We keep getting asked for a bare rubber-tracked chassis: radio-controlled, battery-driven, no deck and no body. The people asking are university labs and small workshops who build their own mower, sprayer or carrier on top, and they'd order it from our catalogue. I expect about 100 a year. It has to carry 150 kg of their gear, do 3 km/h and turn on the spot. With the full load it should climb a 20° bank, stop there, hold and pull away again. Lawns and wet fields matter, so keep ground pressure under 20 kPa, and leave 100 mm clear under the middle. Our customers' tools run on 48 V, so this does too, with 2.2 kW of installed drive power. A charge should give 45 minutes of steady driving on the level, fully loaded.

It ships on a standard 1200 x 1000 mm pallet with nothing hanging over. Keep it under 500 mm high, since they build above it, and under 150 kg without their gear. It'll live in mud, grit and cut grass, anywhere from -25 to 55 °C. There must be a stop button on the machine that kills both drives, and letting the button out again mustn't set it moving. Customers are far away, so they need to change a track or a drive themselves with hand tools.

We're an ordinary fabrication and machine shop: lathes, mills, welding, a laser, press brake, saws, a few printers and a paint line. Foundries, moulders, a forge, gear cutters, platers, grinders and a board assembler are all within reach, and we buy standard drive parts from the usual catalogues.

## Design

## What 300 kg on a bank asks for

I size at the brief's limits: 150 kg of chassis plus 150 kg of payload, or 2,943 N. Rolling drag on soft ground I take as 10% of the weight.

- **Climb at 20°:** 2,943 x (0.342 + 0.094) = 1,283 N, or 642 N a track.
- **Turn on the spot:** with friction 0.8 and 640 mm of track on the ground, the ground resists with 0.8 x 2,943 x 0.64 / 4 = 377 N m. Over a 690 mm gauge that is 546 N a track, and 693 N with drag.
- **Kerb:** one roller may carry a whole side, about 1.5 kN.

## Layout choices

| Choice | Taken | Alternative | Why it loses |
|---|---|---|---|
| Track | 150 mm wide | 100 mm | 2,943 / (2 x 100 x 640) = 23 kPa; 150 mm gives 15 |
| End wheels | axes 240 mm up | on the ground | the axis would be 100 mm up, and the reducer reaches 60 below it: 40 mm clear |
| Sprocket | between two bearings | overhung on the reducer | 1,445 N x 131 mm bends a 25 mm shaft to 123 MPa, against 57 |
| Motors | lengthwise, on worm reducers | in line with the shafts | motor and cap take 138 of the 263 mm a side, the reducer most of the rest; no room for the driver |
| Tensioner | screw | recoil spring | fork to thrust nut is 52 mm, and slackening needs 50 |

Each track is a bought 50-link loop of 50 mm pitch. Five bottom rollers 160 mm apart spread the load, and one top roller carries the return run. The frame is two box-tube sides, a front beam, and a rear beam lying on two stub beams. Motors pass 7 mm above the rear beam, and the driver sits behind it.

## Pull at the sprocket

Ten teeth of 50 mm give a pitch radius of 79.6 mm. At 100 rpm that is 50 m/min, or 3 km/h, so a 3,000 rpm motor needs 30:1.

| | Needed | Available |
|---|---|---|
| Climbing at full speed | 642 N x 0.0796 m = 51 N m | 64 N m |
| Turning from rest | 693 x 0.0796 = 55 N m | 6.5 x 30 x 0.44 = 86 N m |
| Holding at 20°, at the motor | 503 x 0.0796 / 30 = 1.3 N m | 2.5 N m brake |

Below 47 rpm the rated torque is 3.5 x 30 x 0.77 = 81 N m, limited to 80; the peak is 115 N m for 2 s. A worm can creep backwards on a slope, hence the brake.

Peak torque pulls the track with 115 / 0.0796 = 1,445 N. The sprocket stands midway between flanged bearings 124 mm apart, and bends the 25 mm shaft there by 1,445 x 0.124 / 4 = 45 N m. The reducer hangs on the shaft, and its torque arm pushes a frame bracket with 115 / 0.1 = 1,150 N. The shaft takes the reaction 75.5 mm beyond the inner bearing, which adds at most 1,150 x 0.0755 / 2 = 43 N m at the sprocket: 88,000 / 1,534 = 57 MPa of bending in all. The torque adds 37 MPa of shear, together 86 MPa; a keyway may double that, still under the 250 or so that C45 bears in fatigue. An upright slot in the bracket absorbs weld errors.

## Keeping the track on, and mud out

Guide horns leave an 18.6 mm gap. The 15 mm sprocket and idler rim run in it with 1.8 mm a side. Rollers straddle the horns in a 41 mm groove. A 16 x 12 mm slot in each track pocket lets the teeth push dirt through.

In reverse the idler carries both tight runs, 2 x 1,445 = 2.9 kN. A fork, an M16 screw and an 8 mm thrust plate take it: the weakest, the fork's back, bends to 2,890 x 71.4 / 4 / 427 = 121 MPa, a third of S355's yield. The idler moves 50 mm back to free the track and 10 mm forward for wear. Roller axles drop into open slots whose closed ends face the load.

## Pieces at 100 a year

This volume pays for laser, saw and lathe work, but no dies. The idler's shape earns a simple foundry pattern.

| Pieces | Material | Process | What that asks |
|---|---|---|---|
| Side tubes, beams, stubs | S355 | sawn; cross beams drilled | square ends |
| Cheeks, legs, web, thrust plates, brackets | S355, 6 and 8 mm | laser, welded | flat outlines |
| Sprocket | wear steel, 450 HB | laser, machined | separate hub |
| Idler | ductile iron | sand cast, turned | 2° draft, 3 mm fillets |
| Idler fork | S355 | bent, drilled | 12 mm inner radius |
| Rollers, axles, shafts, hubs, spacers | C45 | turned; axle and shaft seats ground | round forms |
| Battery tray | aluminium 5052-H32 | laser, bent | one thickness |
| Electronics tray; driver cover | S355; DC01 | laser, bent | one thickness |
| Driver base | aluminium 6061-T6 | milled | bosses and heat pedestal in one |
| Driver boards | FR4 | etched, assembled | two alike |

Tracks, reducers, motors, torque arms, bearings, battery, contactor, receiver, switches and stop socket are bought. The radio's transmitter isn't in the model yet and must be chosen. Each of the 12 rollers and two idlers runs on a pair of 6204 bearings.

## Supply, stop and leads

The pack is 48 V, 10 Ah, on a tray above the left reducer. On the level, 294 N x 0.83 m/s = 245 W; through a 77% worm and about 85% for motor and driver that is 375 W, so 480 Wh lasts about 77 minutes. Flat out the boards draw 2 x 21 A, and the pack lasts 14 minutes.

Two stop buttons and the key switch are in series with the contactor coil and both brakes. One button is fixed; the other comes on a lead and plugs into a socket in the battery tray's rear wall. The contactor holds itself in, so after a stop only the key's start position restores power. No lead crosses a moving joint; the boards' and the pack's plugs are keyed and latch.

## Assembly and service

Weld and coat the frame, then fit rollers, forks and idlers. Build each shaft with sprocket and bearings on the bench and slide it into the cheeks' 36 mm slots from the rear. Add reducer, torque arm and motor, then the tracks, driver, battery tray and pack. To service a drive, slacken and remove the track, unplug and unclip the leads (on the left, take off the pack and set its tray aside first), undo the bearing and torque-arm bolts, and draw the unit out backwards.

## Check against the brief

| Target | Verdict |
|---|---|
| Pallet 1200 x 1000 | met: 1,134 x 854 mm; 1,144 with the idler fully forward |
| Height 500 | met: 442 mm, over the battery plug |
| Mass 150 kg | about 120 kg estimated; to be weighed |
| Payload 150 kg | to be tested. With bumps at three times the load, the front beam sees 2,207 N x 690 mm / 4 on 4.5 cm³, about 85 MPa. A side tube balanced on its middle roller sees 2,207 N x 340 mm on 8.9 cm³, also about 85. Frame twist isn't worked out, and must be before release |
| 3 km/h; 20° climb, hold and restart | met by torque; grip to be tested. A stop button drops both brakes at once, so how high the payload's centre of gravity may lie without tipping downhill must be worked out |
| Turning on the spot | met by torque on level ground; turning on a bank to be tested, but at 20° the track that drives uphill needs (0.94 x 546 + 642) x 0.0796 = 92 N m, over the 86 from rest and the 80 allowed for longer than 2 s: that takes stronger motors, driver boards and reducers, or the buyer must be asked whether turning on the level is enough |
| Ground pressure 20 kPa | met: 15 kPa mean, between the end rollers |
| Clearance 100 mm | met: 120 mm, under the reducer brackets |
| 48 V, 2.2 kW | met as motor rating, for 15 minutes; the reducers limit use to about 1.7 kW |
| 45 minutes | about 77 worked out; to be tested |
| Stop, no self-restart | met by the circuit |
| Hand-tool service | to be tested, above all levering the track on |
| Mud, grit and cut grass | missed at the driver: it, the receiver, the contactor, the fuses and the backs of stop button, stop socket and key switch need sealed housing, its cooling to be worked out; tracks, sealed bearings and the IP54 motors to be tested |
| -25 to 55 °C | missed in heat, and below 0 °C for safe descent, else to be tested: lithium-ion cells mustn't be charged below 0 °C or above about 45, so the pack's protection board refuses it. Full load may warm a reducer by 50 K, which on the hottest day makes 105 °C, where NBR stands about 100; its seals are HNBR, which stands about 150. The cells above the left reducer stand about 60 °C in use, so the boards must ease the load before that. Most such cells give power only down to about -20 °C, so the pack must be ordered with cells rated for -25. The pack's plug carries only power, so how the boards learn the cells' temperature is to be worked out; how much load is left on such a day is to be tested |

Trade-offs I accept, save where a cure is named:

- With no recoil spring, a trapped stone loads shaft and idler directly. How hard is still to be worked out; if they can't bear it, room must be made for a spring.
- The driver cover isn't sealed, so without the sealed housing the chassis needs a deck or shelter in rain.
- The fixed stop button is only 418 mm up; whoever fits a deck must mount one at hand height. So a second button on a 2 m lead ships with each chassis. Its socket is in series, and while that is empty the chassis can't start.
- There is no brake resistor. If a full pack, or one below 0 °C or above 45, takes no charge downhill, the boards short the motors and drop the brakes above 57 V. That can tip a loaded chassis, so safe descent with such a pack is missed. A brake resistor must take 2 x 503 N x 0.83 m/s = 835 W and stay too cool to light the cut grass that settles on it; its switch, place and cooling are to be worked out.
- The two beams' tops differ by 40 mm, which payload brackets must make up.

The model that follows doesn't have the transmitter, the sealed housing, the brake resistor or a way for the boards to read the cells' temperature. Release waits for all four, for the sums still to be worked out, and for a trial of the housing and the pack, wet and hot.

design.py (build123d, millimetres) builds the pieces and their assembly, and ends with product, the parts list, where each made piece names the folder of its shop programs. Its other words: bodies: what moves as one, the first standing still; joins: how the copies of a body hold; joints: a tree, each at 0 in the pose drawn; stops: copies that meet at the end of a range; couples: gears, screws, belts and cables; followers: pushed along until they touch; rolls: how it runs on the floor; cables: drawn only; order: each copy with the way it comes from, and how far; show: about six seconds of the product at work; along: threaded on before the wire is fixed; carries: the load of its use; yearly: how many are made in a year; spec: the ratings, loads, sizes and flows of such a product; drives: what moves each axis; tools: tool points with their payload; tolerances: datums, sizes and fits that matter, by piece. Part 1 of 3:

FILE: design.py
import math

from build123d import *


# Layout. x is across, y runs from the idlers to the motors, z is up.
GAUGE = 690  # between the tracks' middles
WHEEL_Z = 240  # sprocket and idler axes
SPROCKET_Y = 473
ROLLER_Y = [-220 + 160 * k for k in range(5)]

# Bought track 150 x 50 x 50. Heights are counted outward from its steel cords, which are the pitch line.
# Each pitch has a forged core with wings of 13 x 7. Of what is moulded in, only the cores' bars and horns are drawn
TRACK_W = 150
PITCH = 50
LINKS = 50
LUG_TOP = 20
VALLEY = 8
INNER_FACE = -11
EDGE_TAPER = (30, 5)  # the inner face thins toward both edges
LUG_FOOT = 5  # the lugs start inside the carcass
LUG_DRAFT = 12
LUG_PLAN = [(-19.5, 8), (19.5, 8), (19.5, 26), (13.5, 31), (13.5, 74.5), (-13.5, 74.5), (-13.5, 31), (-19.5, 26)]
BRIDGE_TOP = 11  # low rib across the centre groove, over each core
BRIDGE_L = 26
FIRST_LUG_Y = -429.5
POCKET_W = 20  # room for the sprocket's teeth
POCKET_FLOOR = 6.5
DIRT_SLOT = (16, 12)  # in each pocket's floor: the teeth push mud and grit out through it
BAR_D = 14  # the core's bare steel drive bar, on which sprocket and idler bear
BAR_WEB = [(5.5, -1), (9.2, 7)]  # rubber from the bar to the tread: half length and height
HORN = [(9.3, -2), (18.5, -2), (16.5, -29), (10.5, -29), (9.3, -12)]
HORN_L, HORN_DRAFT = 13, 5

# Wheels
TEETH = 10
PITCH_R = TEETH * PITCH / (2 * math.pi)
IDLER_R = PITCH_R + INNER_FACE
ROLLER_R = 50
SINK = 0.5  # of a loaded wheel into the rubber
ROLLER_Z = LUG_TOP - INNER_FACE + ROLLER_R - SINK
TOP_ROLLER_Z = WHEEL_Z + IDLER_R - ROLLER_R + SINK
SPROCKET_T = 15
TOOTH_SEAT = (IDLER_R + (BAR_D + 1) / 2, 0, (BAR_D + 1) / 2)  # centre and radius, from the middle of a gap
TOOTH_TIP = (80.5, 13.5, 3)

# Sealed wheel bearings 6204-2RS C3, each between a shoulder and a DIN 472 circlip
BEARING_D, BEARING_OD, BEARING_W = 20, 47, 14
BEARING_RINGS = (28.6, 29.2)
BEARING_GRIP = 0.01  # M7 in the wheel, k5 on the axle
CLIP_T, CLIP_GROOVE, CLIP_SLOT, CLIP_LAND = 1.75, 49.5, 1.85, 3.9
BEARING_IN = 6  # from a wheel's face to its bearing
BEARING_STOP_D, BEARING_FLOAT = 41, 0.1  # the wheel's shoulders lie that much behind the axle's, so that nothing is preloaded
LEAD_IN = 1
ROLLER_W, ROLLER_HUB_R = 76, 31
ROLLER_TREADS = 66  # over both treads, which leaves room for mud beside the legs
ROLLER_GROOVE_W, ROLLER_GROOVE_R = 41, 28  # the horns pass through it
IDLER_HUB_W, IDLER_HUB_R = 60, 32
IDLER_RIM_W, IDLER_RIM_R, IDLER_WEB = 15, 57, 9  # the rim's flanks run between the horns as cast
CAST_DRAFT, CAST_FILLET = 2, 3
AXLE_COLLAR = 25
AXLE_BOLT = 12
AXLE_PLAY = 0.3  # a side, for the frame as welded; the nuts and bolts draw the plates in
AXLE_STUD, AXLE_THREAD = 21.3, 17  # a roller axle's threaded ends
AXLE_SLOT, SLOT_FLARE = 12.5, 3  # they drop into open slots and bear on the slots' ends
AXLE_TAP, AXLE_DRILL = 24, 28
TAP_DRILL = {3: 2.5, 5: 4.2, 6: 5, 8: 6.8, 12: 10.2}
CLEAR = {3: 3.4, 5: 5.5, 6: 6.6, 8: 9, 10: 11, 12: 13, 16: 17.5}
THREAD_PITCH = {3: 0.5, 5: 0.8, 6: 1, 8: 1.25, 10: 1.5, 12: 1.75, 16: 2}

# Welded frame
BEAM, TUBE_WALL, TUBE_R = 40, 3, 5
SIDE_W = 80  # side tube 80 x 40
SIDE_FROM, SIDE_TO = -345, 385
FRAME_Z = 180
FRAME_TOP = FRAME_Z + BEAM / 2
FRONT_BEAM_Y, REAR_BEAM_Y = -240, 385
PLATE, HEAVY_PLATE = 6, 8
CHEEK_OUT = SIDE_W / 2 + PLATE
BEAM_L = GAUGE - 2 * CHEEK_OUT
STUB_END = 90
STUB_L = BEAM_L / 2 - STUB_END
PLUG_GRIP = 0.08  # what the ribs of the stubs' end plugs keep over the bore, once bent
DRAIN = 5
LOAD_X, LOAD_BOLT = 240, 10  # the payload's brackets are bolted through both cross beams here
WELD_NUTS = {10: (17, 8, 12.5, 1.15), 12: (19, 10, 14.8, 1.4), 16: (24, 13, 18.8, 1.8)}  # DIN 929: flats, height, collar, its height
WELD_NUT_HOLE = {d: collar + 0.2 for d, (_, _, collar, _) in WELD_NUTS.items()}
LOBE_R, NOSE_R, TAIL_R = 28, 36, 63  # plate round the axes of a roller, the idler and the sprocket
LEG_TOP = (26, 186, 8)
MIDDLE_ROLLER = len(ROLLER_Y) // 2
DRIVE_CHEEK = [(330, FRAME_Z, 15), (ROLLER_Y[-1], ROLLER_Z, LOBE_R), (SPROCKET_Y, WHEEL_Z, TAIL_R), (365, WHEEL_Z, 10)]
SHAFT_SLOT = 36  # open to the rear: sprocket, shaft and geared motor slide out together
CHEEK_WEB_Y = 378  # a web ties the drive cheeks together beside the rear beam

# Tensioner
SLIDE = 50  # back from where a new track is taut
SLIDE_SPARE = 10  # more slot in front, for a worn one
FORK_H, FORK_DEEP, FORK_GUIDE, FORK_BEND = 40, 86, 45, 12
FORK_W = SIDE_W - 2 * AXLE_PLAY
TENSION_SCREW, TENSION_SCREW_L = 16, 100
THRUST_H, THRUST_AT = WHEEL_Z + NOSE_R - FRAME_TOP, 151  # its front face from the idler
LOCKNUT_H = 14.8

# Drive line. The reducer's hub and both keys are to DIN 6885: bore 25, key 8 x 7.
SHAFT_D, SHAFT_PLAY, SHAFT_COLLAR = 25, 0.02, 32
KEY_W, KEY_H, KEY_L, KEY_SUNK, KEYWAY_DEEP = 8, 7, 50, 4, 3.3
KEY_GRIP = 0.03  # the shaft's keyways are P9
HUB_D, HUB_L, HUB_SEAT, HUB_SEAT_PLAY = 45, 76, 46, 0.03
HUB_FLANGE_D, HUB_FLANGE_T = 82, 12
HUB_SCREW, HUB_SCREWS, HUB_PCD = 8, 6, 64
HUB_SET_AT = 18
SPACER_D, SPACER_BORE, SPACER_PLAY = 33, 25.2, 0.5

# Flanged bearing unit UCF205
UNIT_SIDE, UNIT_BOLTS, UNIT_HOLE, UNIT_FLANGE, UNIT_HUB_D, UNIT_HUB_H = 95, 70, 12, 14, 68, 27
UNIT_MIDDLE, UNIT_SEAT, UNIT_OUTER_W, UNIT_RING_D = 16, 52, 17, 33.7
UNIT_RING = (1.7, 35.8)  # the inner ring's ends
UNIT_GRUB_AT, UNIT_GRUB_TURNS = 30.8, (120, 240)
UNIT_BOLT = 10

# Worm reducer, size 050, 30:1. Its feet are 80 x 70 for M8; its input takes an 86 frame (NEMA 34) motor with a 14 shaft.
DRIVE_X = 168
RATIO = 30
WORM_CENTRES = 50
CASE_W, CASE_L, CASE_FOOT, CASE_TOP, CASE_LEDGE = 85, 120, 60, 84, 7
CASE_BODY_W, CASE_DRUM_D, CASE_BARREL_D = 50, 98, 62
FEET = (70, 80)
FOOT_BOLT = 8
OUTPUT_W, OUTPUT_D = 92, 40
INPUT_AT, INPUT_FLANGE_T = 80, 10
WORM_D, WORM_WHEEL_W = 25, 26  # worm and wheel are drawn without teeth
OUTPUT_BEARING, OUTPUT_BEARING_AT = (40, 68, 15), 18  # 6008
OUTPUT_SEAL, OUTPUT_SEAL_AT = (40, 62, 7), 35
INPUT_BEARING, INPUT_BEARING_AT = (30, 55, 13), 47  # 6006
INPUT_SEAL, INPUT_SEAL_AT = (30, 47, 7), 62
TAIL_BEARING, TAIL_BEARING_AT = (20, 47, 14), 39  # 6204
LIP_GRIP = 0.9  # a seal's free lip is that much inside its shaft
WHEEL_ROOM = (88, 36)
BREATHER_Y, BREATHER_H = 32, 9.5
FACE_PCD, FACE_SCREW, FACE_TAP, FACE_COVER_T = 85, 8, 13, 14  # four tapped holes in each side face
REDUCER_IN = DRIVE_X - GAUGE / 2  # from its track's middle
SHAFT_FROM, SHAFT_TO = REDUCER_IN - OUTPUT_W / 2 + 1, 82

# The reducer hangs on the drive shaft. Its catalogue torque arm points down, and is bolted to an upright slot in the frame
ARM_L, ARM_T, ARM_D, ARM_BORE = 100, 4, 100, 70
ARM_EYE, ARM_BUSH, ARM_SLEEVE = (28, 36, 14), (14, 28, 14), (10.2, 14, 18)  # bore, outside, width
ARM_BOLT, ARM_SLOT = 10, 17
ARM_WASHER = (10.5, 28, 4)  # DIN 6340, carries the sleeve's end across the slot; the bolt is tightened by its head to 20 N m
ARM_FACE = ARM_T + (ARM_SLEEVE[2] - ARM_EYE[2]) / 2  # from the reducer's side to the washer
BRACKET_FACE = ARM_FACE + ARM_WASHER[2]
BRACKET_R = 20

# Brushless motor, 86 frame, with brake
MOTOR_SIDE, MOTOR_L, MOTOR_SHIELD = 86, 110, 12
MOTOR_BOLTS, MOTOR_SCREW, MOTOR_SPIGOT, MOTOR_SPIGOT_H = 69.6, 6, 73, 2
MOTOR_SHAFT, MOTOR_SHAFT_L, MOTOR_KEY = 14, 30, 5
MOTOR_BEARING = (15, 35, 11)  # 6202
STATOR_D, STATOR_BORE, STATOR_L, STATOR_SLOTS, STATOR_AT = 76, 47, 60, 12, -53
ROTOR_D, ROTOR_POLES, MAGNET_T = 46, 8, 3
COIL_END = 8
CAP_D, CAP_L, CAP_WALL, CAP_PLUG = 62, 28, 2, 22
BRAKE_D, BRAKE_L, BRAKE_DISC = 56, 23, (42, 4)
GLAND_D, GLAND_OUT, GLAND_AT, GLAND_TURN = 18, 39, 13, -45
RUNNING = 0.05

# Battery on its tray, which stands clear of the left reducer on insulating spacers
BATTERY, BATTERY_Y = (151, 84, 97), -7
BATTERY_WALL, BATTERY_LID, BATTERY_FOOT = 2.5, 8, (12, 4)
BATTERY_SCREWS, BATTERY_TAP = (136, 66), 8.5
PACK_SOCKET, PACK_SOCKET_AT, PACK_PLUG = (22, 13, 4), (55, -26), (22, 18, 9)
CHARGE_SOCKET, CHARGE_SOCKET_AT = (18, 6), (20, 60)  # capped, on the pack's left end
CELL_D, CELL_L = 21.3, 70.3  # 26 cells 21700
TRAY_T, TRAY_BEND, TRAY_CORNER = 3, 3, 5
BATTERY_TRAY_W, BATTERY_TRAY_L, BATTERY_TRAY_LIP = 164, 104, 14
TRAY_SPACER = (6.4, 14, 5)
BREATHER_HOLE = 20
FUSE_TONGUE = (148, 78)  # width, and its end from the tray's middle
BATTERY_TRAY_Z = WHEEL_Z + CASE_TOP + TRAY_SPACER[2]
FUSE, FUSE_AT, FUSE_SCREWS = (44, 28, 22), (37, 62), 58
FUSE_HOLES = [(FUSE_AT[0] + side * FUSE_SCREWS / 2, FUSE_AT[1]) for side in (-1, 1)]
CONSOLE_W, CONSOLE_H, CONSOLE_Y = 74, 50, (39, 85)  # the tongue is bent up and forward behind the pack
CONSOLE_NOTCH = 12  # lets a driver reach the tray's screw
SWITCH_Y, STOP_X, STOP_HOLE = 60, -54, 22.3  # stop button and key switch face up from it, well inside the tracks' ends
KEY_SWITCH_X, KEY_SWITCH_HOLE, KEY_TAB_PITCH = -14, 19.3, 5
HAND_STOP, HAND_STOP_AT, HAND_STOP_PINS = 13, (-21.5, 18), (5, 12)  # the second stop button's socket, in the console's rear wall: thread, place, and its pins' pitch and reach
SMALL_SCREW, TRAY_SCREW = 5, 6
EAR_T = 5  # foot of fuse holder and contactor

# Driver, between the reducers
DRIVER_X, DRIVER_Y = 10, 470
DRIVER_W, DRIVER_L = 176, 118
TRAY_Z = FRAME_TOP + BEAM
TRAY_Y, TRAY_DROP = (370, 535), 20
TRAY_FOOT = (226, 26)  # where the tray lies on the beam
STUD_Y, STUD_HOLE = 380, 7.5  # three weld studs hold the tray and the clips of the motors' signal leads
STUD_X = [side * 106.5 for side in (-1, 0, 1)]
SUPPLY_CLIP_AT = (-52, 34)  # on the cover
P_CLIPS = {"Signal": (5, 11.5, 3.62, 272), "Supply": (10, 13, 5.3, 285)}  # bundle, its axis to the screw, the liner's straight and arc
P_CLIP_W, P_CLIP_T, P_CLIP_LINER, P_CLIP_FOOT, P_CLIP_HOLE = 12, 0.8, 1.5, 1.8, 5.3
BASE_T, BASE_CORNER, BASE_BOSS_H, BASE_BOSS_D, BASE_SCREWS = 5, 3, 5, 8, (160, 98)
PAD_T, PAD_W, PAD_Y, PAD_L = 1, 20, -11, 152  # heat path under the transistors
PAD_GAP = 0.8  # the boards squeeze the pads to this
RIB, RIB_Y = (44, 7), -39.5  # a padded rib backs each board at its power terminals
BOARD_W, BOARD_L, BOARD_T, BOARD_R, BOARD_APART = 80, 116, 2, 2, 84
BOARD_CORNERS = [(x, y) for x in (-35.5, 35.5) for y in (-34, 36)]
BOARD_POST = (-8, 44.6)  # takes the push of the signal plugs
BOARD_HOLES = [*BOARD_CORNERS, BOARD_POST]
BOARD_SCREW, BOARD_HOLE = 3, 3.2
# Keyed, latching, pluggable terminal blocks. The power blocks lie and face forward, the signal blocks stand. Sizes are across and along the way in.
POWER_BLOCK = {"pitch": 10.16, "hole": 1.7, "rows": (0, -3.8, -7.6), "wall": 1.5, "block": (14, 27.5), "nose": 12, "plug": (24, 20), "mouth": Pos(0, -24.5, 7) * Rot(90, 0, 0)}
SIGNAL_BLOCK = {"pitch": 3.5, "hole": 1.2, "rows": (0,), "wall": 0.7, "block": (7.2, 9.2), "nose": 6.5, "plug": (11.1, 9.5), "mouth": Pos(0, 0.6, 9.2)}
PLUG_PLAY, PLUG_BARB = 0.1, 0.5
POWER_Y, SIGNAL_Y = -46.5, 54.5
TERMINALS = {  # kind, poles, place on the board, turn
    "Battery terminal block": (POWER_BLOCK, 2, (24, POWER_Y), 0),
    "Motor terminal block": (POWER_BLOCK, 3, (-10, POWER_Y), 0),
    "Hall terminal block": (SIGNAL_BLOCK, 7, (-18.5, SIGNAL_Y), 180),
    "Stop terminal block": (SIGNAL_BLOCK, 2, (13.5, SIGNAL_Y), 180),
    "Command terminal block": (SIGNAL_BLOCK, 3, (2, SIGNAL_Y), 180),
}
STANDOFF_H = 20
COVER_T, COVER_BEND, COVER_Y, COVER_SIDE, COVER_LIP = 1.5, 1.5, (-42, 44), 27, 15
BASE_Z = TRAY_Z + TRAY_T
BOARD_Z = BASE_Z + BASE_T + BASE_BOSS_H
BOARD_TOP = BOARD_Z + BOARD_T
COVER_Z = BOARD_TOP + STANDOFF_H + COVER_T
RECEIVER, RECEIVER_AT, RECEIVER_SOCKETS_Y = (46, 32, 16), (-53, -12), 9
CONTACTOR, CONTACTOR_AT, CONTACTOR_SCREWS = (40, 36, 22), (8, -22), 58
CONTACTOR_STUDS, CONTACTOR_TAB_PITCH = (22, 18), 9
CLINCH_HOLE = 6.4

UP = (Align.CENTER, Align.CENTER, Align.MIN)
DOWN = (Align.CENTER, Align.CENTER, Align.MAX)


def polar(r, degrees):
    return r * math.cos(math.radians(degrees)), r * math.sin(math.radians(degrees))


def wrap(circles):
    """A line laid counter-clockwise round circles (x, y, r); r < 0 makes a hollow corner. For each circle: its arc's first heading and sweep, and the straight that follows."""
    ways = []
    for (x0, y0, r0), (x1, y1, r1) in zip(circles, circles[1:] + circles[:1]):
        apart = math.hypot(x1 - x0, y1 - y0)
        ways.append((math.atan2(y1 - y0, x1 - x0) - math.asin((r1 - r0) / apart), math.sqrt(apart**2 - (r1 - r0) ** 2)))
    hands = [math.copysign(1, r) for _, _, r in circles]
    return [(ways[k - 1][0], hand * (hand * (ways[k][0] - ways[k - 1][0]) % math.tau), ways[k][1]) for k, hand in enumerate(hands)]


def on_circle(circle, heading, grow=0):
    x, y, r = circle
    return x + (r + grow) * math.sin(heading), y - (r + grow) * math.cos(heading)


def outline(circles, grow=0):
    """The face inside that line, grown all round."""
    arcs = [[on_circle(circle, first + sweep * f, grow) for f in (0, 0.5, 1)] for circle, (first, sweep, _) in zip(circles, wrap(circles))]
    with BuildSketch() as shape:
        with BuildLine():
            for arc, following in zip(arcs, arcs[1:] + arcs[:1]):
                ThreePointArc(*arc)
                Line(arc[-1], following[0])
        make_face()
    return shape.sketch


def pitch_line(idler_y):
    bend = ROLLER_Z - LUG_TOP
    return [(idler_y, WHEEL_Z, PITCH_R), (ROLLER_Y[0], ROLLER_Z, bend), (ROLLER_Y[-1], ROLLER_Z, bend), (SPROCKET_Y, WHEEL_Z, PITCH_R)]


def taut_idler():
    """Where the idler stands when the track is taut."""
    y = -SPROCKET_Y
    for _ in range(8):
        loop = pitch_line(y)
        y += (sum(r * sweep + straight for (_, _, r), (_, sweep, straight) in zip(loop, wrap(loop))) - LINKS * PITCH) / 1.8
    return y


IDLER_Y = taut_idler()
LOOP = pitch_line(IDLER_Y)


def link_places(ahead=0):
    """Each link's place on the pitch line, or one so far ahead of it: x along the track, -y outward."""
    places, along = [], (IDLER_Y - FIRST_LUG_Y + ahead) % PITCH
    for circle, (first, sweep, straight) in zip(LOOP, wrap(LOOP)):
        arc = circle[2] * sweep
        while along < arc + straight:
            heading = first + min(along, arc) / circle[2]
            places.append(Pos(*on_circle(circle, heading)) * Rot(0, 0, math.degrees(heading)) * Pos(max(along - arc, 0), 0))
            along += PITCH
        along -= arc + straight
    return places


# The sprocket stands with a tooth gap at each drive bar.
SPROCKET_TURN = 90 - math.degrees((FIRST_LUG_Y - SPROCKET_Y) % PITCH / PITCH_R)


def band(inner, outer):
    return outline(LOOP, outer) - outline(LOOP, inner)


def track_core():
    """What stands in the row of pockets at each pitch: the drive bar under its web, between two guide horns."""
    with BuildPart() as core:
        with BuildSketch(Plane.ZY):
            Polygon(*[(z, -height) for z, height in HORN], align=None)
        extrude(amount=HORN_L / 2, taper=HORN_DRAFT, dir=(1, 0, 0))
        mirror(about=Plane.YZ)
        with BuildSketch():
            Polygon(*[(-x, -height) for x, height in BAR_WEB], *[(x, -height) for x, height in reversed(BAR_WEB)], align=None)
            with Locations((0, -INNER_FACE - BAR_D / 2)):
                Circle(BAR_D / 2)
        extrude(amount=POCKET_W / 2)
        mirror(about=Plane.XY)
    return core.part


def track_link():
    """What each pitch adds to the carcass: two lugs and the rib between them."""
    with BuildPart() as link:
        with BuildSketch(Plane.XZ.offset(LUG_FOOT)):
            Polygon(*LUG_PLAN, align=None)
        extrude(amount=LUG_TOP - LUG_FOOT, taper=LUG_DRAFT)
        mirror(about=Plane.XY)
        with BuildSketch(Plane.XZ.offset(LUG_FOOT + 1)):
            Rectangle(BRIDGE_L, 2 * POCKET_W)
        extrude(amount=BRIDGE_TOP - LUG_FOOT - 1, taper=LUG_DRAFT)
    return link.part


def make_track():
    carcass, pockets, tread = band(INNER_FACE, VALLEY), outline(LOOP, POCKET_FLOOR), outline(LOOP, LUG_TOP)
    link, core = track_link(), track_core()
    tapers = [Pos(0, 0, TRACK_W / 2 - EDGE_TAPER[0]) * outline(LOOP, INNER_FACE), Pos(0, 0, TRACK_W / 2) * outline(LOOP, INNER_FACE + EDGE_TAPER[1])]
    with BuildPart() as track:
        extrude(carcass, TRACK_W / 2)
        loft(tapers, ruled=True, mode=Mode.SUBTRACT)
        mirror(about=Plane.XY)
        with Locations(*link_places()):
            add(link)
        extrude(pockets, POCKET_W / 2, both=True, mode=Mode.SUBTRACT)
        with Locations(*link_places()):
            add(core)
        with Locations(*link_places(PITCH / 2)):
            Box(DIRT_SLOT[0], 2 * LUG_TOP, DIRT_SLOT[1], mode=Mode.SUBTRACT)
        extrude(tread, TRACK_W, both=True, mode=Mode.INTERSECT)  # the lugs' crowns bend round the wheels
    return track.part


def sprocket_corners():
    corners = []
    for k in range(TEETH):
        turn = math.tau * k / TEETH
        for (x, y, r), side, hand in ((TOOTH_TIP, -1, 1), (TOOTH_SEAT, 0, -1), (TOOTH_TIP, 1, 1)):
            corners.append((x * math.cos(turn) - side * y * math.sin(turn), x * math.sin(turn) + side * y * math.cos(turn), hand * r))
    return corners


def make_sprocket():
    teeth = outline(sprocket_corners())
    with BuildPart() as sprocket:
        extrude(teeth, SPROCKET_T)
        Hole(HUB_SEAT / 2)
        with PolarLocations(HUB_PCD / 2, HUB_SCREWS, 180 / HUB_SCREWS):
            Hole(CLEAR[HUB_SCREW] / 2)
    return sprocket.part


def turned(profile):
    """The half section (r, z) of a turned piece, ready to revolve."""
    with BuildSketch(Plane.XZ) as section:
        Polygon(*profile, align=None)
    return section.sketch


def both_ends(half):
    return half + [(r, -z) for r, z in reversed(half)]


def hub_profile():
    """Outside of the sprocket hub, from the outer end to the inner."""
    end, seat, r, flange, c = HUB_L / 2, (HUB_SEAT - HUB_SEAT_PLAY) / 2, HUB_D / 2, HUB_FLANGE_D / 2, LEAD_IN
    face, back = -SPROCKET_T / 2, -SPROCKET_T / 2 - HUB_FLANGE_T
    return [(r - c, end), (r, end - c), (r, c - face), (seat, -face), (seat, face), (flange - c, face), (flange, face - c), (flange, back + c), (flange - c, back), (r, back), (r, c - end), (r - c, -end)]


def make_sprocket_hub():
    bore, end = SHAFT_D / 2, HUB_L / 2
    section = turned(hub_profile() + both_ends([(bore + LEAD_IN, -end), (bore, LEAD_IN - end)]))
    with BuildPart() as hub:
        revolve(section, Axis.Z)
        Box(bore + KEYWAY_DEEP, KEY_W, HUB_L, align=(Align.MIN, Align.CENTER, Align.CENTER), mode=Mode.SUBTRACT)
        with PolarLocations(HUB_PCD / 2, HUB_SCREWS, 180 / HUB_SCREWS):
            Hole(HUB_SCREW / 2)
        with Locations(Location((bore, 0, HUB_SET_AT), (0, 90, 0))):
            Cylinder(HUB_SCREW / 2, HUB_D / 2, align=UP, mode=Mode.SUBTRACT)
    return hub.part


def tapped_end(z, way):
    """The half section of an M12 hole in the end face at z, from the axis out to its mouth."""
    core, r = TAP_DRILL[AXLE_BOLT] / 2, AXLE_BOLT / 2
    point = core / math.tan(math.radians(70))
    return [(radius, z - way * deep) for radius, deep in ((0, AXLE_DRILL + point), (core, AXLE_DRILL), (core, AXLE_TAP), (r, AXLE_TAP), (r, 0.5), (r + 0.5, 0))]


def shaft_profile():
    """Outside of the drive shaft, from the sprocket's end to the reducer's."""
    r, collar, c = (SHAFT_D - SHAFT_PLAY) / 2, SHAFT_COLLAR / 2, LEAD_IN
    bearing, reducer = -CHEEK_OUT - UNIT_RING[1], REDUCER_IN + OUTPUT_W / 2
    return [(r - c, SHAFT_TO), (r, SHAFT_TO - c), (r, bearing), (collar - c / 2, bearing), (collar, bearing - c / 2), (collar, reducer + c / 2), (collar - c / 2, reducer), (r, reducer), (r, SHAFT_FROM + c), (r - c, SHAFT_FROM)]


def make_drive_shaft():
    section = turned([(0, SHAFT_TO), *shaft_profile(), *reversed(tapped_end(SHAFT_FROM, -1))])
    with BuildPart() as shaft:
        revolve(section, Axis.Z)
        with BuildSketch(Plane.YZ.offset(SHAFT_D / 2 - KEY_SUNK)):
            with Locations((0, 0), (0, REDUCER_IN)):
                SlotOverall(KEY_L, KEY_W - KEY_GRIP, rotation=90)
        extrude(amount=KEY_H, mode=Mode.SUBTRACT)
    return shaft.part


SPACER_L = CHEEK_OUT + UNIT_RING[0] - HUB_L / 2 - SPACER_PLAY


def make_hub_spacer():
    with BuildPart() as spacer:
        Cylinder(SPACER_D / 2, SPACER_L, align=UP)
        Hole(SPACER_BORE / 2)
        chamfer(spacer.edges().filter_by(GeomType.CIRCLE), LEAD_IN / 2)
    return spacer.part


def wheel_bore(width):
    """One half of a wheel's bore, from its mouth inward: the circlip's groove, the bearing's seat and its shoulder."""
    end, bore, groove = width / 2, (BEARING_OD - BEARING_GRIP) / 2, CLIP_GROOVE / 2
    near, far, shoulder = end - CLIP_LAND, end - CLIP_LAND - CLIP_SLOT, end - BEARING_IN - BEARING_W - BEARING_FLOAT
    return [(bore + LEAD_IN, end), (bore, end - LEAD_IN), (bore, near), (groove, near), (groove, far), (bore, far), (bore, shoulder), (BEARING_STOP_D / 2, shoulder)]


def roller_profile():
    """One half of a roller's outside, from its hub's face to the groove."""
    end, side, flank, c = ROLLER_W / 2, ROLLER_TREADS / 2, ROLLER_GROOVE_W / 2, LEAD_IN
    return [(ROLLER_HUB_R - c, -end), (ROLLER_HUB_R, c - end), (ROLLER_HUB_R, -side), (ROLLER_R - c, -side), (ROLLER_R, c - side), (ROLLER_R, -flank - c), (ROLLER_R - c, -flank), (ROLLER_GROOVE_R, -flank)]


def make_roller():
    outside = both_ends(roller_profile())
    section = turned(outside + both_ends(wheel_bore(ROLLER_W)))
    with BuildPart() as roller:
        revolve(section, Axis.Z)
    return roller.part


def idler_casting(rim, end, bore):
    """Half section of the idler's hub, web and rim, with draft and fillets, between the given outside sizes."""
    lean, web, side = math.tan(math.radians(CAST_DRAFT)), IDLER_WEB / 2, IDLER_RIM_W / 2
    hub = IDLER_HUB_R + lean * (IDLER_HUB_W / 2 - web)
    corners = [(hub, web), (IDLER_RIM_R - (side - web), web), (IDLER_RIM_R, side)]
    with BuildSketch(Plane.XZ) as section:
        upper = [*rim, *reversed(corners), (hub - lean * (end - web), end), *bore]
        Polygon(*upper, *[(r, -z) for r, z in reversed(upper) if z], align=None)
        fillet([v for v in section.vertices() if any(math.dist((v.X, abs(v.Y)), corner) < 0.01 for corner in corners)], CAST_FILLET)
    return section.sketch


def make_idler():
    side = IDLER_RIM_W / 2
    section = idler_casting([(IDLER_R, side - LEAD_IN), (IDLER_R - LEAD_IN, side)], IDLER_HUB_W / 2, wheel_bore(IDLER_HUB_W))
    with BuildPart() as idler:
        revolve(section, Axis.Z)
    return idler.part


ROLLER_AXLE = (SIDE_W - 2 * AXLE_PLAY, ROLLER_W)  # length between its plates, and the width of its wheel
IDLER_AXLE = (FORK_W - 2 * HEAVY_PLATE, IDLER_HUB_W)  # the fork's legs spring to it


def axle_profile(length, width):
    """One half of an axle's outside, from the face that meets its plate to its collar."""
    end, seat, shoulder = length / 2, (BEARING_D + BEARING_GRIP) / 2, width / 2 - BEARING_IN - BEARING_W
    return [(seat - LEAD_IN / 2, end), (seat, end - LEAD_IN), (seat, shoulder), (AXLE_COLLAR / 2 - LEAD_IN / 2, shoulder), (AXLE_COLLAR / 2, shoulder - LEAD_IN / 2)]


def stud_profile():
    """A roller axle's threaded end, from its tip to its shoulder."""
    r, shoulder = AXLE_BOLT / 2, ROLLER_AXLE[0] / 2
    return [(r - LEAD_IN, shoulder + AXLE_STUD), (r, shoulder + AXLE_STUD - LEAD_IN), (r, shoulder)]


def make_roller_axle():
    stud = stud_profile()
    section = turned(both_ends([(0, stud[0][1]), *stud, *axle_profile(*ROLLER_AXLE)]))
    with BuildPart() as axle:
        revolve(section, Axis.Z)
    return axle.part


def make_idler_axle():
    section = turned(both_ends(tapped_end(IDLER_AXLE[0] / 2, 1) + axle_profile(*IDLER_AXLE)))
    with BuildPart() as axle:
        revolve(section, Axis.Z)
    return axle.part


def tube(width, length):
    with BuildPart() as part:
        with BuildSketch(Plane.YZ):
            RectangleRounded(width, BEAM, TUBE_R)
            RectangleRounded(width - 2 * TUBE_WALL, BEAM - 2 * TUBE_WALL, TUBE_R - TUBE_WALL, mode=Mode.SUBTRACT)
        extrude(amount=length / 2, both=True)
    return part.part


def make_side_tube():
    return tube(SIDE_W, SIDE_TO - SIDE_FROM)


def make_cross_beam():
    blank = tube(BEAM, BEAM_L)
    with BuildPart() as beam:
        add(blank)
        Cylinder(DRAIN / 2, BEAM, align=DOWN, mode=Mode.SUBTRACT)
        with BuildSketch(Plane.XZ):
            with GridLocations(2 * LOAD_X, 0, 2, 1):
                Circle(CLEAR[LOAD_BOLT] / 2)
        extrude(amount=BEAM, both=True, mode=Mode.SUBTRACT)
    return beam.part


def make_stub_beam():
    return tube(BEAM, STUB_L)


def plate(corners, thickness, holes=(), slots=()):
    """A flat plate inside the rounded corners, with holes (x, y, d) and slots (sketches)."""
    shape = outline(corners)
    with BuildPart() as part:
        extrude(shape, thickness)
        for x, y, d in holes:
            with Locations((x, y)):
                Hole(d / 2)
        for slot in slots:
            extrude(slot, thickness, both=True, mode=Mode.SUBTRACT)
    return part.part


def open_slot(x, y, turn, width, length):
    """A slot from that point to a plate's edge, where its mouth flares."""
    side = [(0, width / 2), (length - 2.5 * SLOT_FLARE, width / 2), (length + 1, width / 2 + SLOT_FLARE)]
    with BuildSketch() as slot:
        with Locations(Pos(x, y) * Rot(0, 0, turn)):
            Circle(width / 2)
            Polygon(*[(along, -across) for along, across in side], *reversed(side), align=None)
    return slot.sketch


def axle_slot(y, z):
    """It opens toward the track, whose load holds the axle against its end."""
    way = 1 if z > FRAME_Z else -1
    return open_slot(y, z + way * (AXLE_SLOT - AXLE_BOLT) / 2, way * 90, AXLE_SLOT, LOBE_R)


def grid(across, along, x=0, y=0):
    return [(x + i * across / 2, y + j * along / 2) for i in (-1, 1) for j in (-1, 1)]


def make_drive_cheek():
    nuts = [(x, y, WELD_NUT_HOLE[UNIT_BOLT]) for x, y in grid(UNIT_BOLTS, UNIT_BOLTS, SPROCKET_Y, WHEEL_Z)]
    return plate(DRIVE_CHEEK, PLATE, nuts, [open_slot(SPROCKET_Y, WHEEL_Z, 0, SHAFT_SLOT, TAIL_R), axle_slot(ROLLER_Y[-1], ROLLER_Z)])


def make_cheek_web():
    with BuildPart() as web:
        with BuildSketch():
            Rectangle(SIDE_W, BEAM, align=(Align.CENTER, Align.MIN))
        extrude(amount=PLATE)
    return web.part


def make_idler_cheek():
    first, back = ROLLER_Y[0], IDLER_Y + THRUST_AT + HEAVY_PLATE + 4  # behind this a spanner reaches the locknut
    corners = [(IDLER_Y - SLIDE_SPARE / 2, WHEEL_Z, NOSE_R), (SIDE_FROM + 10, 164, 14), (first - 60, 125, -25), (first, ROLLER_Z, LOBE_R), (first + LEG_TOP[0], 199, LEG_TOP[2]), (back + 25, 232, -25), (back - 10, WHEEL_Z + NOSE_R - 10, 10)]
    blank = plate(corners, PLATE, slots=[axle_slot(first, ROLLER_Z)])
    with BuildPart() as cheek:
        add(blank)
        with BuildSketch():  # the slot's ends stop the fork's bolts
            with Locations((IDLER_Y + (FORK_GUIDE + SLIDE - SLIDE_SPARE) / 2, WHEEL_Z)):
                SlotOverall(FORK_GUIDE + SLIDE + SLIDE_SPARE + AXLE_BOLT, CLEAR[AXLE_BOLT])
        extrude(amount=PLATE, mode=Mode.SUBTRACT)
    return cheek.part


def make_roller_leg():
    x, z, r = LEG_TOP
    return plate([(0, ROLLER_Z, LOBE_R), (x, z, r), (-x, z, r)], PLATE, slots=[axle_slot(0, ROLLER_Z)])


def make_middle_leg():
    x, z, r = LEG_TOP
    return plate([(0, ROLLER_Z, LOBE_R), (x, z, r), (0, TOP_ROLLER_Z, LOBE_R), (-x, z, r)], PLATE, slots=[axle_slot(0, height) for height in (ROLLER_Z, TOP_ROLLER_Z)])


def make_thrust_plate():
    with BuildPart() as thrust:
        with BuildSketch():
            Rectangle(SIDE_W, THRUST_H, align=(Align.CENTER, Align.MIN))
            with Locations((0, WHEEL_Z - FRAME_TOP)):
                Circle(WELD_NUT_HOLE[TENSION_SCREW] / 2, mode=Mode.SUBTRACT)
        extrude(amount=HEAVY_PLATE)
    return thrust.part


def make_reducer_bracket():
    front, root, eye = REAR_BEAM_Y + BEAM / 2, BEAM / 2 - TUBE_R, WHEEL_Z - ARM_L
    with BuildPart() as bracket:
        with BuildSketch() as shape:
            Polygon((front, FRAME_Z - root), (SPROCKET_Y - BRACKET_R, eye - BRACKET_R), (SPROCKET_Y + BRACKET_R, eye - BRACKET_R), (SPROCKET_Y + BRACKET_R, eye + BRACKET_R), (front, FRAME_Z + root), align=None)
            fillet(shape.vertices().sort_by(Axis.X)[2:], 12)
            with Locations((SPROCKET_Y, eye)):
                SlotOverall(ARM_SLOT, CLEAR[ARM_BOLT], rotation=90, mode=Mode.SUBTRACT)
        extrude(amount=HEAVY_PLATE)
    return bracket.part


def channel(plane, width, depth, thickness, bend):
    """A bent U in that plane: its back lies on the x axis, its legs run down."""
    with BuildSketch(plane) as section:
        RectangleRounded(width, 2 * depth + 4 * thickness, bend + thickness, align=(Align.CENTER, Align.MAX))
        with Locations((0, -thickness)):
            RectangleRounded(width - 2 * thickness, 2 * depth, bend, align=(Align.CENTER, Align.MAX), mode=Mode.SUBTRACT)
        Rectangle(width, depth, align=(Align.CENTER, Align.MAX), mode=Mode.INTERSECT)
    return section.sketch


FORK_HOLES = [(-FORK_DEEP, CLEAR[AXLE_BOLT]), (FORK_GUIDE - FORK_DEEP, WELD_NUT_HOLE[AXLE_BOLT])]


def make_idler_fork():
    section = channel(Plane.XZ, FORK_W, FORK_DEEP + FORK_H / 2, HEAVY_PLATE, FORK_BEND)
    with BuildPart() as fork:
        extrude(section, FORK_H / 2, both=True)
        with BuildSketch(Plane.YZ):
            for z, d in FORK_HOLES:
                with Locations((0, z)):
                    Circle(d / 2)
        extrude(amount=FORK_W, both=True, mode=Mode.SUBTRACT)
    return fork.part


BATTERY_TRAY_HOLES = [
    *[(x, y, CLEAR[TRAY_SCREW]) for x, y in grid(*FEET)],
    *[(x, y, CLEAR[SMALL_SCREW]) for x, y in grid(*BATTERY_SCREWS, 0, BATTERY_Y)],
    *[(x, y, CLINCH_HOLE) for x, y in FUSE_HOLES],
    (0, BREATHER_Y, BREATHER_HOLE),
]
CONSOLE_HOLES = [(STOP_X, SWITCH_Y, STOP_HOLE), (KEY_SWITCH_X, SWITCH_Y, KEY_SWITCH_HOLE), (-FEET[0] / 2, FEET[1] / 2, CONSOLE_NOTCH)]


def make_battery_tray():
    section = channel(Plane((0, 0, 0), (1, 0, 0), (0, 1, 0)), BATTERY_TRAY_W, BATTERY_TRAY_LIP, TRAY_T, TRAY_BEND)
    console = channel(Plane((-FUSE_TONGUE[0] / 2, CONSOLE_Y[1], CONSOLE_H / 2), (0, 0, -1), (1, 0, 0)), CONSOLE_H, CONSOLE_Y[1] - CONSOLE_Y[0], TRAY_T, TRAY_BEND)
    with BuildPart() as tray:
        extrude(section, BATTERY_TRAY_L / 2, both=True)
        with BuildSketch():
            RectangleRounded(*FUSE_TONGUE, TRAY_CORNER, align=(Align.CENTER, Align.MIN))
        extrude(amount=TRAY_T)
        extrude(console, CONSOLE_W, dir=(1, 0, 0))
        with Locations(facing_rear(HAND_STOP_AT[0], CONSOLE_Y[1], HAND_STOP_AT[1])):
            Cylinder(HAND_STOP / 2 + 0.15, TRAY_T, align=DOWN, mode=Mode.SUBTRACT)
        for z, holes in ((0, BATTERY_TRAY_HOLES), (CONSOLE_H - TRAY_T, CONSOLE_HOLES)):
            for x, y, d in holes:
                with Locations((x, y, z)):
                    Cylinder(d / 2, TRAY_T, align=UP, mode=Mode.SUBTRACT)
    return tray.part


def make_electronics_tray():
    front, back = (y - DRIVER_Y for y in TRAY_Y)
    with BuildPart() as tray:
        with BuildSketch(Plane.YZ) as section:
            Polygon((front, 0), (back - TRAY_T, 0), (back - TRAY_T, TRAY_T - TRAY_DROP), (back, TRAY_T - TRAY_DROP), (back, TRAY_T), (front, TRAY_T), align=None)
            fillet(section.vertices().sort_by_distance((back - TRAY_T, 0))[0], TRAY_BEND)
            fillet(section.vertices().sort_by_distance((back, TRAY_T))[0], TRAY_BEND + TRAY_T)
        extrude(amount=DRIVER_W / 2, both=True)
        fillet(tray.edges().filter_by(Axis.Y).group_by(Axis.Z)[0], TRAY_CORNER)
        with BuildSketch():
            with Locations((0, front)):
                RectangleRounded(*TRAY_FOOT, TRAY_CORNER, align=(Align.CENTER, Align.MIN))
        extrude(amount=TRAY_T)
        with Locations(*[(x, STUD_Y - DRIVER_Y) for x in STUD_X]):
            Hole(STUD_HOLE / 2)
        with Locations(*grid(*BASE_SCREWS)):
            Hole(CLEAR[SMALL_SCREW] / 2)
    return tray.part


def on_both_boards(points):
    return [(side * BOARD_APART / 2 + x, y) for side in (-1, 1) for x, y in points]


BOARD_POSTS = on_both_boards(BOARD_HOLES)
OUTER_POSTS = [(x, y) for x, y in on_both_boards(BOARD_CORNERS) if abs(x) > BOARD_APART / 2]
INNER_POSTS = [(x, y) for x, y in on_both_boards(BOARD_CORNERS) if abs(x) < BOARD_APART / 2]
PLUG_POSTS = on_both_boards([BOARD_POST])
RIB_PLACES = on_both_boards([(0, RIB_Y)])


def base_bosses():
    with BuildSketch() as bosses:
        with Locations(*OUTER_POSTS, *PLUG_POSTS):
            Circle(BASE_BOSS_D / 2)
        with Locations(*[(0, y) for x, y in INNER_POSTS if x > 0]):
            SlotCenterToCenter(2 * abs(INNER_POSTS[0][0]), BASE_BOSS_D)
    return bosses.sketch


def base_pedestal():
    with BuildSketch() as pedestal:
        with Locations((0, PAD_Y)):
            RectangleRounded(PAD_L, PAD_W, 3)
        with Locations(*RIB_PLACES):
            RectangleRounded(*RIB, 3)
    return pedestal.sketch


def make_driver_base():
    bosses, pedestal = base_bosses(), base_pedestal()
    with BuildPart() as base:
        with BuildSketch():
            RectangleRounded(DRIVER_W, DRIVER_L, BASE_CORNER)
        extrude(amount=BASE_T)
        extrude(bosses, BASE_T + BASE_BOSS_H)
        extrude(pedestal, BASE_T + BASE_BOSS_H - PAD_GAP)
        with Locations(*BOARD_POSTS):
            Hole(BOARD_SCREW / 2)
        with Locations(*grid(*BASE_SCREWS)):
            Hole(SMALL_SCREW / 2)
    return base.part


def pole_places(name):
    """Where a terminal block's first row of pins stands on the board, pole 1 first."""
    kind, poles, (x, y), turn = TERMINALS[name]
    return [(x + (k - (poles - 1) / 2) * kind["pitch"] * math.cos(math.radians(turn)), y) for k in range(poles)]


def make_driver_board():
    with BuildPart() as board:
        with BuildSketch():
            RectangleRounded(BOARD_W, BOARD_L, BOARD_R)
            with Locations(*BOARD_HOLES):
                Circle(BOARD_HOLE / 2, mode=Mode.SUBTRACT)
            for name, (kind, *_) in TERMINALS.items():
                with Locations(*[(x, y + row) for x, y in pole_places(name) for row in kind["rows"]]):
                    Circle(kind["hole"] / 2, mode=Mode.SUBTRACT)
        extrude(amount=BOARD_T)
    return board.part


CONTACTOR_HOLES = [(CONTACTOR_AT[0] + side * CONTACTOR_SCREWS / 2, CONTACTOR_AT[1]) for side in (-1, 1)]
COVER_NUTS = [*CONTACTOR_HOLES, SUPPLY_CLIP_AT]


def make_driver_cover():
    middle, length, corner = sum(COVER_Y) / 2, COVER_Y[1] - COVER_Y[0], COVER_BEND + COVER_T
    sides = channel(Plane.XZ.offset(-middle), DRIVER_W, COVER_SIDE, COVER_T, COVER_BEND)
    lips = channel(Plane((0, middle, 0), (0, 1, 0), (1, 0, 0)), length, COVER_LIP, COVER_T, COVER_BEND)
    with BuildPart() as cover:
        extrude(sides, length / 2 - corner, both=True)
        extrude(lips, DRIVER_W / 2 - corner, both=True)
        with Locations(*OUTER_POSTS):
            Hole(CLEAR[BOARD_SCREW] / 2)
        with Locations(*COVER_NUTS):
            Hole(CLINCH_HOLE / 2)
    return cover.part


# Bought units. The reducer is drawn about its output axis x, with the worm above it along y.
ON_OUTPUT = Rot(0, 90, 0)
ON_WORM = Pos(0, 0, WORM_CENTRES) * Rot(90, 0, 0)  # z points at the motor
FACE_HOLES = [polar(FACE_PCD / 2, 45 + 90 * k) for k in range(4)]


def ring(bore, outside, width):
    with BuildPart() as part:
        Cylinder(outside / 2, width, align=UP)
        Hole(bore / 2)
    return part.part


def closed_bearing(bore, outside, width):
    """A ball bearing inside a bought unit, with a recessed shield on each face."""
    third = (outside - bore) / 8
    with BuildPart() as part:
        Cylinder(outside / 2, width, align=UP)
        Hole((bore + RUNNING) / 2)
        with BuildSketch(Plane.XY, Plane.XY.offset(width)):
            Circle(outside / 2 - third)
            Circle(bore / 2 + third, mode=Mode.SUBTRACT)
        extrude(amount=0.8, both=True, mode=Mode.SUBTRACT)
    return part.part


def lip_seal(bore, outside, width):
    r, rim = bore / 2 - LIP_GRIP, outside / 2
    section = turned([(r, width), (r + 1.5, width * 0.6), (r, 1.5), (r + 2.5, 0.5), (r + 3, width - 2), (rim - 2, width - 2), (rim - 2, 0), (rim, 0), (rim, width)])
    with BuildPart() as part:
        revolve(section, Axis.Z)
    return part.part


def make_reducer_case():
    high, middle = CASE_FOOT + CASE_TOP, (CASE_TOP - CASE_FOOT) / 2
    with BuildPart() as case:
        with BuildSketch(Plane.YZ):  # foot, back and top
            with Locations((0, middle)):
                RectangleRounded(CASE_L, high, 6)
            with Locations((-CASE_LEDGE, middle)):
                RectangleRounded(CASE_L, high - 2 * CASE_LEDGE, 4, mode=Mode.SUBTRACT)
        extrude(amount=CASE_W / 2, both=True)
        with Locations((0, 0, middle)):
            Box(CASE_BODY_W, CASE_L - 10, high - CASE_LEDGE)
        with Locations(ON_OUTPUT):
            Cylinder(CASE_DRUM_D / 2, CASE_W)
        with Locations(ON_WORM * Pos(0, 0, CASE_LEDGE - CASE_L / 2)):
            Cylinder(CASE_BARREL_D / 2, INPUT_AT + CASE_L / 2 - CASE_LEDGE - 1, align=UP)
        with BuildSketch(Plane(ON_WORM).offset(INPUT_AT)):
            RectangleRounded(MOTOR_SIDE, MOTOR_SIDE, 8)
            with Locations(*grid(MOTOR_BOLTS, MOTOR_BOLTS)):
                Circle(MOTOR_SCREW / 2, mode=Mode.SUBTRACT)
        extrude(amount=-INPUT_FLANGE_T)
        with BuildSketch(Plane.XY.offset(CASE_TOP)):  # cooling ribs in the top
            with Locations((0, -17)):
                with GridLocations(11, 0, 5, 1):
                    RectangleRounded(8, 70, 2)
            with Locations((0, BREATHER_Y + 6)):
                RectangleRounded(52, 32, 2)
            with GridLocations(FEET[0], 0, 2, 1):
                RectangleRounded(9, 56, 2)
        extrude(amount=-2.5, mode=Mode.SUBTRACT)
        with BuildSketch(Plane.XZ.offset(-CASE_L / 2)):  # and in the back
            with Locations((0, -16)):
                with GridLocations(11, 0, 5, 1):
                    RectangleRounded(8, 66, 2)
        extrude(amount=4, mode=Mode.SUBTRACT)
        with Locations(*grid(*FEET)):
            for z, way in ((-CASE_FOOT, UP), (CASE_TOP, DOWN)):
                with Locations((0, 0, z)):
                    Cylinder(FOOT_BOLT / 2 + 0.25, CASE_LEDGE + 1, align=way, mode=Mode.SUBTRACT)
        with Locations(ON_OUTPUT):
            Cylinder(WHEEL_ROOM[0] / 2, WHEEL_ROOM[1], mode=Mode.SUBTRACT)
            Cylinder(OUTPUT_BEARING[1] / 2, 2 * (OUTPUT_BEARING_AT + OUTPUT_BEARING[2]), mode=Mode.SUBTRACT)
            Cylinder(OUTPUT_SEAL[1] / 2, CASE_W, mode=Mode.SUBTRACT)
            Cylinder(WHEEL_ROOM[0] / 2, CASE_W, align=UP, mode=Mode.SUBTRACT)  # the wheel goes in here, under the cover
            with Locations((0, 0, CASE_W / 2)):
                Cylinder(CASE_DRUM_D / 2, FACE_COVER_T, align=DOWN, mode=Mode.SUBTRACT)
            with Locations(*[(x, y, -CASE_W / 2) for x, y in FACE_HOLES]):
                Cylinder(FACE_SCREW / 2, FACE_TAP, align=UP, mode=Mode.SUBTRACT)
        with Locations(ON_WORM):
            Cylinder(WORM_D / 2 + 6, CASE_L, mode=Mode.SUBTRACT)
            for d, start, length in ((INPUT_BEARING[1], INPUT_BEARING_AT, INPUT_BEARING[2]), (INPUT_SEAL[1], INPUT_BEARING_AT, INPUT_AT), (MOTOR_SPIGOT, INPUT_AT - MOTOR_SPIGOT_H - 1, 5), (TAIL_BEARING[1], -CASE_L / 2, CASE_L / 2 - TAIL_BEARING_AT)):
                with Locations((0, 0, start)):
                    Cylinder(d / 2, length, align=UP, mode=Mode.SUBTRACT)
        with Locations((0, BREATHER_Y, WORM_CENTRES)):
            Cylinder(5, CASE_TOP, align=UP, mode=Mode.SUBTRACT)
    return case.part


def make_reducer_cover():
    with BuildPart() as cover:
        with Locations((0, 0, WHEEL_ROOM[1] / 2)):
            Cylinder(WHEEL_ROOM[0] / 2, (CASE_W - WHEEL_ROOM[1]) / 2, align=UP)
        with Locations((0, 0, CASE_W / 2)):
            Cylinder(CASE_DRUM_D / 2, FACE_COVER_T, align=DOWN)
            with Locations(*FACE_HOLES):
                Cylinder(FACE_SCREW / 2, FACE_TAP, align=DOWN, mode=Mode.SUBTRACT)
        Cylinder(OUTPUT_BEARING[1] / 2, OUTPUT_BEARING_AT + OUTPUT_BEARING[2], align=UP, mode=Mode.SUBTRACT)
        Hole(OUTPUT_SEAL[1] / 2)
        with BuildSketch(Plane.XY.offset(CASE_W / 2)):  # its four sunk screws
            with PolarLocations(FACE_PCD / 2, 4):
                Circle(4.2)
                Circle(3.5, mode=Mode.SUBTRACT)
                RegularPolygon(1.7, 6)
        extrude(amount=-3, mode=Mode.SUBTRACT)
    return cover.part


def make_reducer_end_cap():
    with BuildPart() as cap:
        Cylinder(TAIL_BEARING[1] / 2, CASE_L / 2 - TAIL_BEARING_AT - TAIL_BEARING[2], align=UP)
        with Locations((0, 0, 2)):
            Cylinder(TAIL_BEARING[1] / 2 - 3, CASE_LEDGE, align=UP, mode=Mode.SUBTRACT)
    return cap.part


def make_reducer_breather():
    with BuildPart() as plug:
        Cylinder(5, 9, align=DOWN)
        with BuildSketch():
            RegularPolygon(6.5, 6, major_radius=False)
        extrude(amount=4)
        Cylinder(5, BREATHER_H, align=UP)
        fillet(plug.edges().group_by(Axis.Z)[-1], 2)
        with Locations((0, 0, BREATHER_H - 3)):  # the vent, under the cap
            Cylinder(1, 2 * BREATHER_H, align=DOWN, mode=Mode.SUBTRACT)
            Cylinder(0.8, 12, rotation=(90, 0, 0), mode=Mode.SUBTRACT)
    return plug.part


def make_torque_arm():
    bore, outside, width = ARM_EYE
    blank = plate([(0, 0, ARM_D / 2), (ARM_L, 0, outside / 2)], ARM_T, [(0, 0, ARM_BORE), *[(x, y, CLEAR[FACE_SCREW]) for x, y in FACE_HOLES]])
    with BuildPart() as arm:
        add(blank)
        with Locations((ARM_L, 0, ARM_T)):
            Cylinder(outside / 2, width, align=DOWN)
            Hole(bore / 2)
    return arm.part


def make_worm():
    front, tail = INPUT_BEARING[0] / 2, TAIL_BEARING[0] / 2
    nose, floor = INPUT_AT - MOTOR_SPIGOT_H - 2, INPUT_AT - MOTOR_SHAFT_L - 2
    section = turned([(0, floor), (MOTOR_SHAFT / 2, floor), (MOTOR_SHAFT / 2, nose), (front, nose), (front, INPUT_BEARING_AT), (front + 2, INPUT_BEARING_AT), (front + 2, INPUT_BEARING_AT - 4), (WORM_D / 2, INPUT_BEARING_AT - 8), (WORM_D / 2, -TAIL_BEARING_AT), (tail, -TAIL_BEARING_AT), (tail, -TAIL_BEARING_AT - TAIL_BEARING[2]), (0, -TAIL_BEARING_AT - TAIL_BEARING[2])])
    with BuildPart() as worm:
        revolve(section, Axis.Z)
        with Locations((0, 0, floor)):
            Box(MOTOR_SHAFT / 2 + 2.3, MOTOR_KEY, MOTOR_SHAFT_L, align=(Align.MIN, Align.CENTER, Align.MIN), mode=Mode.SUBTRACT)
    return worm.part


def make_worm_wheel():
    with BuildPart() as wheel:
        Cylinder(WORM_CENTRES - WORM_D / 2 + 4, WORM_WHEEL_W)
        Torus(WORM_CENTRES, WORM_D / 2 + 0.3, mode=Mode.SUBTRACT)  # the throat, at the pitch line
        Hole(OUTPUT_D / 2 + 6)
    return wheel.part


def make_output_hub():
    with BuildPart() as hub:
        Cylinder(OUTPUT_D / 2, OUTPUT_W)
        Cylinder(OUTPUT_D / 2 + 3, 2 * OUTPUT_BEARING_AT)
        Cylinder(OUTPUT_D / 2 + 6, WORM_WHEEL_W)
        Hole(SHAFT_D / 2)
        Box(SHAFT_D / 2 + KEYWAY_DEEP, KEY_W, OUTPUT_W, align=(Align.MIN, Align.CENTER, Align.CENTER), mode=Mode.SUBTRACT)
    return hub.part


# The motor is drawn with its flange on z = 0 and its shaft along +z.
def motor_section():
    """Square, with a relief down each corner for the key that turns the flange screws."""
    with BuildSketch() as section:
        RectangleRounded(MOTOR_SIDE, MOTOR_SIDE, 8)
        with Locations(*grid(MOTOR_SIDE, MOTOR_SIDE)):
            RectangleRounded(29, 29, 6, mode=Mode.SUBTRACT)
    return section.sketch

def make_motor_front_shield():
    with BuildPart() as shield:
        with BuildSketch():
            RectangleRounded(MOTOR_SIDE, MOTOR_SIDE, 8)
        extrude(amount=-MOTOR_SHIELD)
        Cylinder((MOTOR_SPIGOT - RUNNING) / 2, MOTOR_SPIGOT_H, align=UP)
        Hole(MOTOR_BEARING[0] / 2 + 2)
        with Locations((0, 0, -MOTOR_SHIELD)):
            Cylinder(MOTOR_BEARING[1] / 2, MOTOR_BEARING[2], align=UP, mode=Mode.SUBTRACT)
        with Locations(*grid(MOTOR_BOLTS, MOTOR_BOLTS)):
            Hole(CLEAR[MOTOR_SCREW] / 2)
    return shield.part


def make_motor_housing():
    section = motor_section()
    with BuildPart() as housing:
        extrude(section, MOTOR_L - 2 * MOTOR_SHIELD)
        chamfer([e for face in housing.faces().filter_by(Axis.Z) for e in face.edges()], 0.5)
        Hole(STATOR_D / 2)
    return housing.part


def make_motor_rear_shield():
    section = motor_section()
    with BuildPart() as shield:
        extrude(section, MOTOR_SHIELD)
        chamfer(shield.edges().group_by(Axis.Z)[0], 1)
        Hole(MOTOR_BEARING[0] / 2 + 2)
        with Locations((0, 0, MOTOR_SHIELD)):
            Cylinder(MOTOR_BEARING[1] / 2, MOTOR_BEARING[2], align=DOWN, mode=Mode.SUBTRACT)
        with PolarLocations(CAP_D / 2 + 5, 4):  # sockets of the tie screws
            Cylinder(2.8, 3, mode=Mode.SUBTRACT)
    return shield.part


def stator_slots():
    with BuildSketch() as slots:
        with PolarLocations(0, STATOR_SLOTS):
            Polygon((STATOR_BORE / 2 + 1.5, -3.2), (STATOR_D / 2 - 5, -5.2), (STATOR_D / 2 - 5, 5.2), (STATOR_BORE / 2 + 1.5, 3.2), align=None)
    return slots.sketch


def make_motor_stator():
    slots = stator_slots()
    with BuildPart() as stator:
        Cylinder(STATOR_D / 2, STATOR_L)
        Hole(STATOR_BORE / 2)
        extrude(slots, STATOR_L, both=True, mode=Mode.SUBTRACT)
        with PolarLocations(STATOR_BORE / 2, STATOR_SLOTS):
            Box(4, 2, STATOR_L, mode=Mode.SUBTRACT)
    return stator.part


def make_motor_winding():
    slots = stator_slots()
    with BuildPart() as winding:
        with BuildSketch(Plane.XZ):
            with Locations(*[((STATOR_BORE + STATOR_D) / 4 - 1, side * (STATOR_L + COIL_END) / 2) for side in (-1, 1)]):
                RectangleRounded((STATOR_D - STATOR_BORE) / 2 - 3, COIL_END, 1)
        revolve(axis=Axis.Z)
        extrude(slots, STATOR_L / 2 + 1, both=True)
    return winding.part


def make_motor_rotor():
    journal, tail = MOTOR_BEARING[0] / 2, -MOTOR_L - BRAKE_L + 4
    with BuildPart() as rotor:
        Cylinder(MOTOR_SHAFT / 2, MOTOR_SHAFT_L, align=UP)
        chamfer(rotor.edges().group_by(Axis.Z)[-1], LEAD_IN / 2)
        Cylinder(journal, MOTOR_L, align=DOWN)
        Cylinder(5, -tail, align=DOWN)
        with Locations((0, 0, -MOTOR_L / 2)):
            Cylinder(journal + 2, MOTOR_L - 2 * MOTOR_SHIELD)
        with Locations((0, 0, STATOR_AT)):
            Cylinder(ROTOR_D / 2, STATOR_L)
            with PolarLocations(ROTOR_D / 2, ROTOR_POLES):  # gaps between the magnets
                Box(2 * MAGNET_T, 2, STATOR_L, mode=Mode.SUBTRACT)
        with BuildSketch(Plane.YZ):
            with Locations((0, MOTOR_SHAFT_L / 2 + 2)):
                SlotOverall(20, MOTOR_KEY, rotation=90)
        extrude(amount=MOTOR_SHAFT / 2 + 2)
    return rotor.part


def make_motor_hall_board():
    with BuildPart() as board:
        Cylinder(STATOR_D / 2 - 4, BOARD_T, align=UP)
        Hole(MOTOR_BEARING[1] / 2 + 1)
        with PolarLocations(ROTOR_D / 2 - 1, 3, 0, 90):
            Box(3, 4, 12, align=UP)
    return board.part


def make_motor_brake():
    with BuildPart() as brake:
        Cylinder(BRAKE_D / 2, BRAKE_L, align=DOWN)
        Cylinder(BRAKE_DISC[0] / 2 + 1, BRAKE_DISC[1] + 2 * RUNNING, align=DOWN, mode=Mode.SUBTRACT)
        Hole(7)
    return brake.part


def make_motor_cap():
    with BuildPart() as cap:
        Cylinder(CAP_D / 2, CAP_L, align=DOWN)
        fillet(cap.edges().group_by(Axis.Z)[0], 4)
        gland = Rot(0, 0, GLAND_TURN) * Pos(0, 0, -GLAND_AT) * ON_OUTPUT
        with Locations(gland):
            Cylinder(GLAND_D / 2, GLAND_OUT, align=UP)
            Cylinder(GLAND_D / 2 - 2, GLAND_OUT, align=UP, mode=Mode.SUBTRACT)
        Cylinder(CAP_D / 2 - CAP_WALL, CAP_L - CAP_WALL, align=DOWN, mode=Mode.SUBTRACT)
        Hole(CAP_PLUG / 2 - 2)
    return cap.part


def make_motor_cap_plug():
    with BuildPart() as plug:
        Cylinder(CAP_PLUG / 2, 1.5, align=DOWN)
        fillet(plug.edges().group_by(Axis.Z)[0], 1)
        Cylinder(CAP_PLUG / 2 - 2, CAP_WALL, align=UP)
    return plug.part
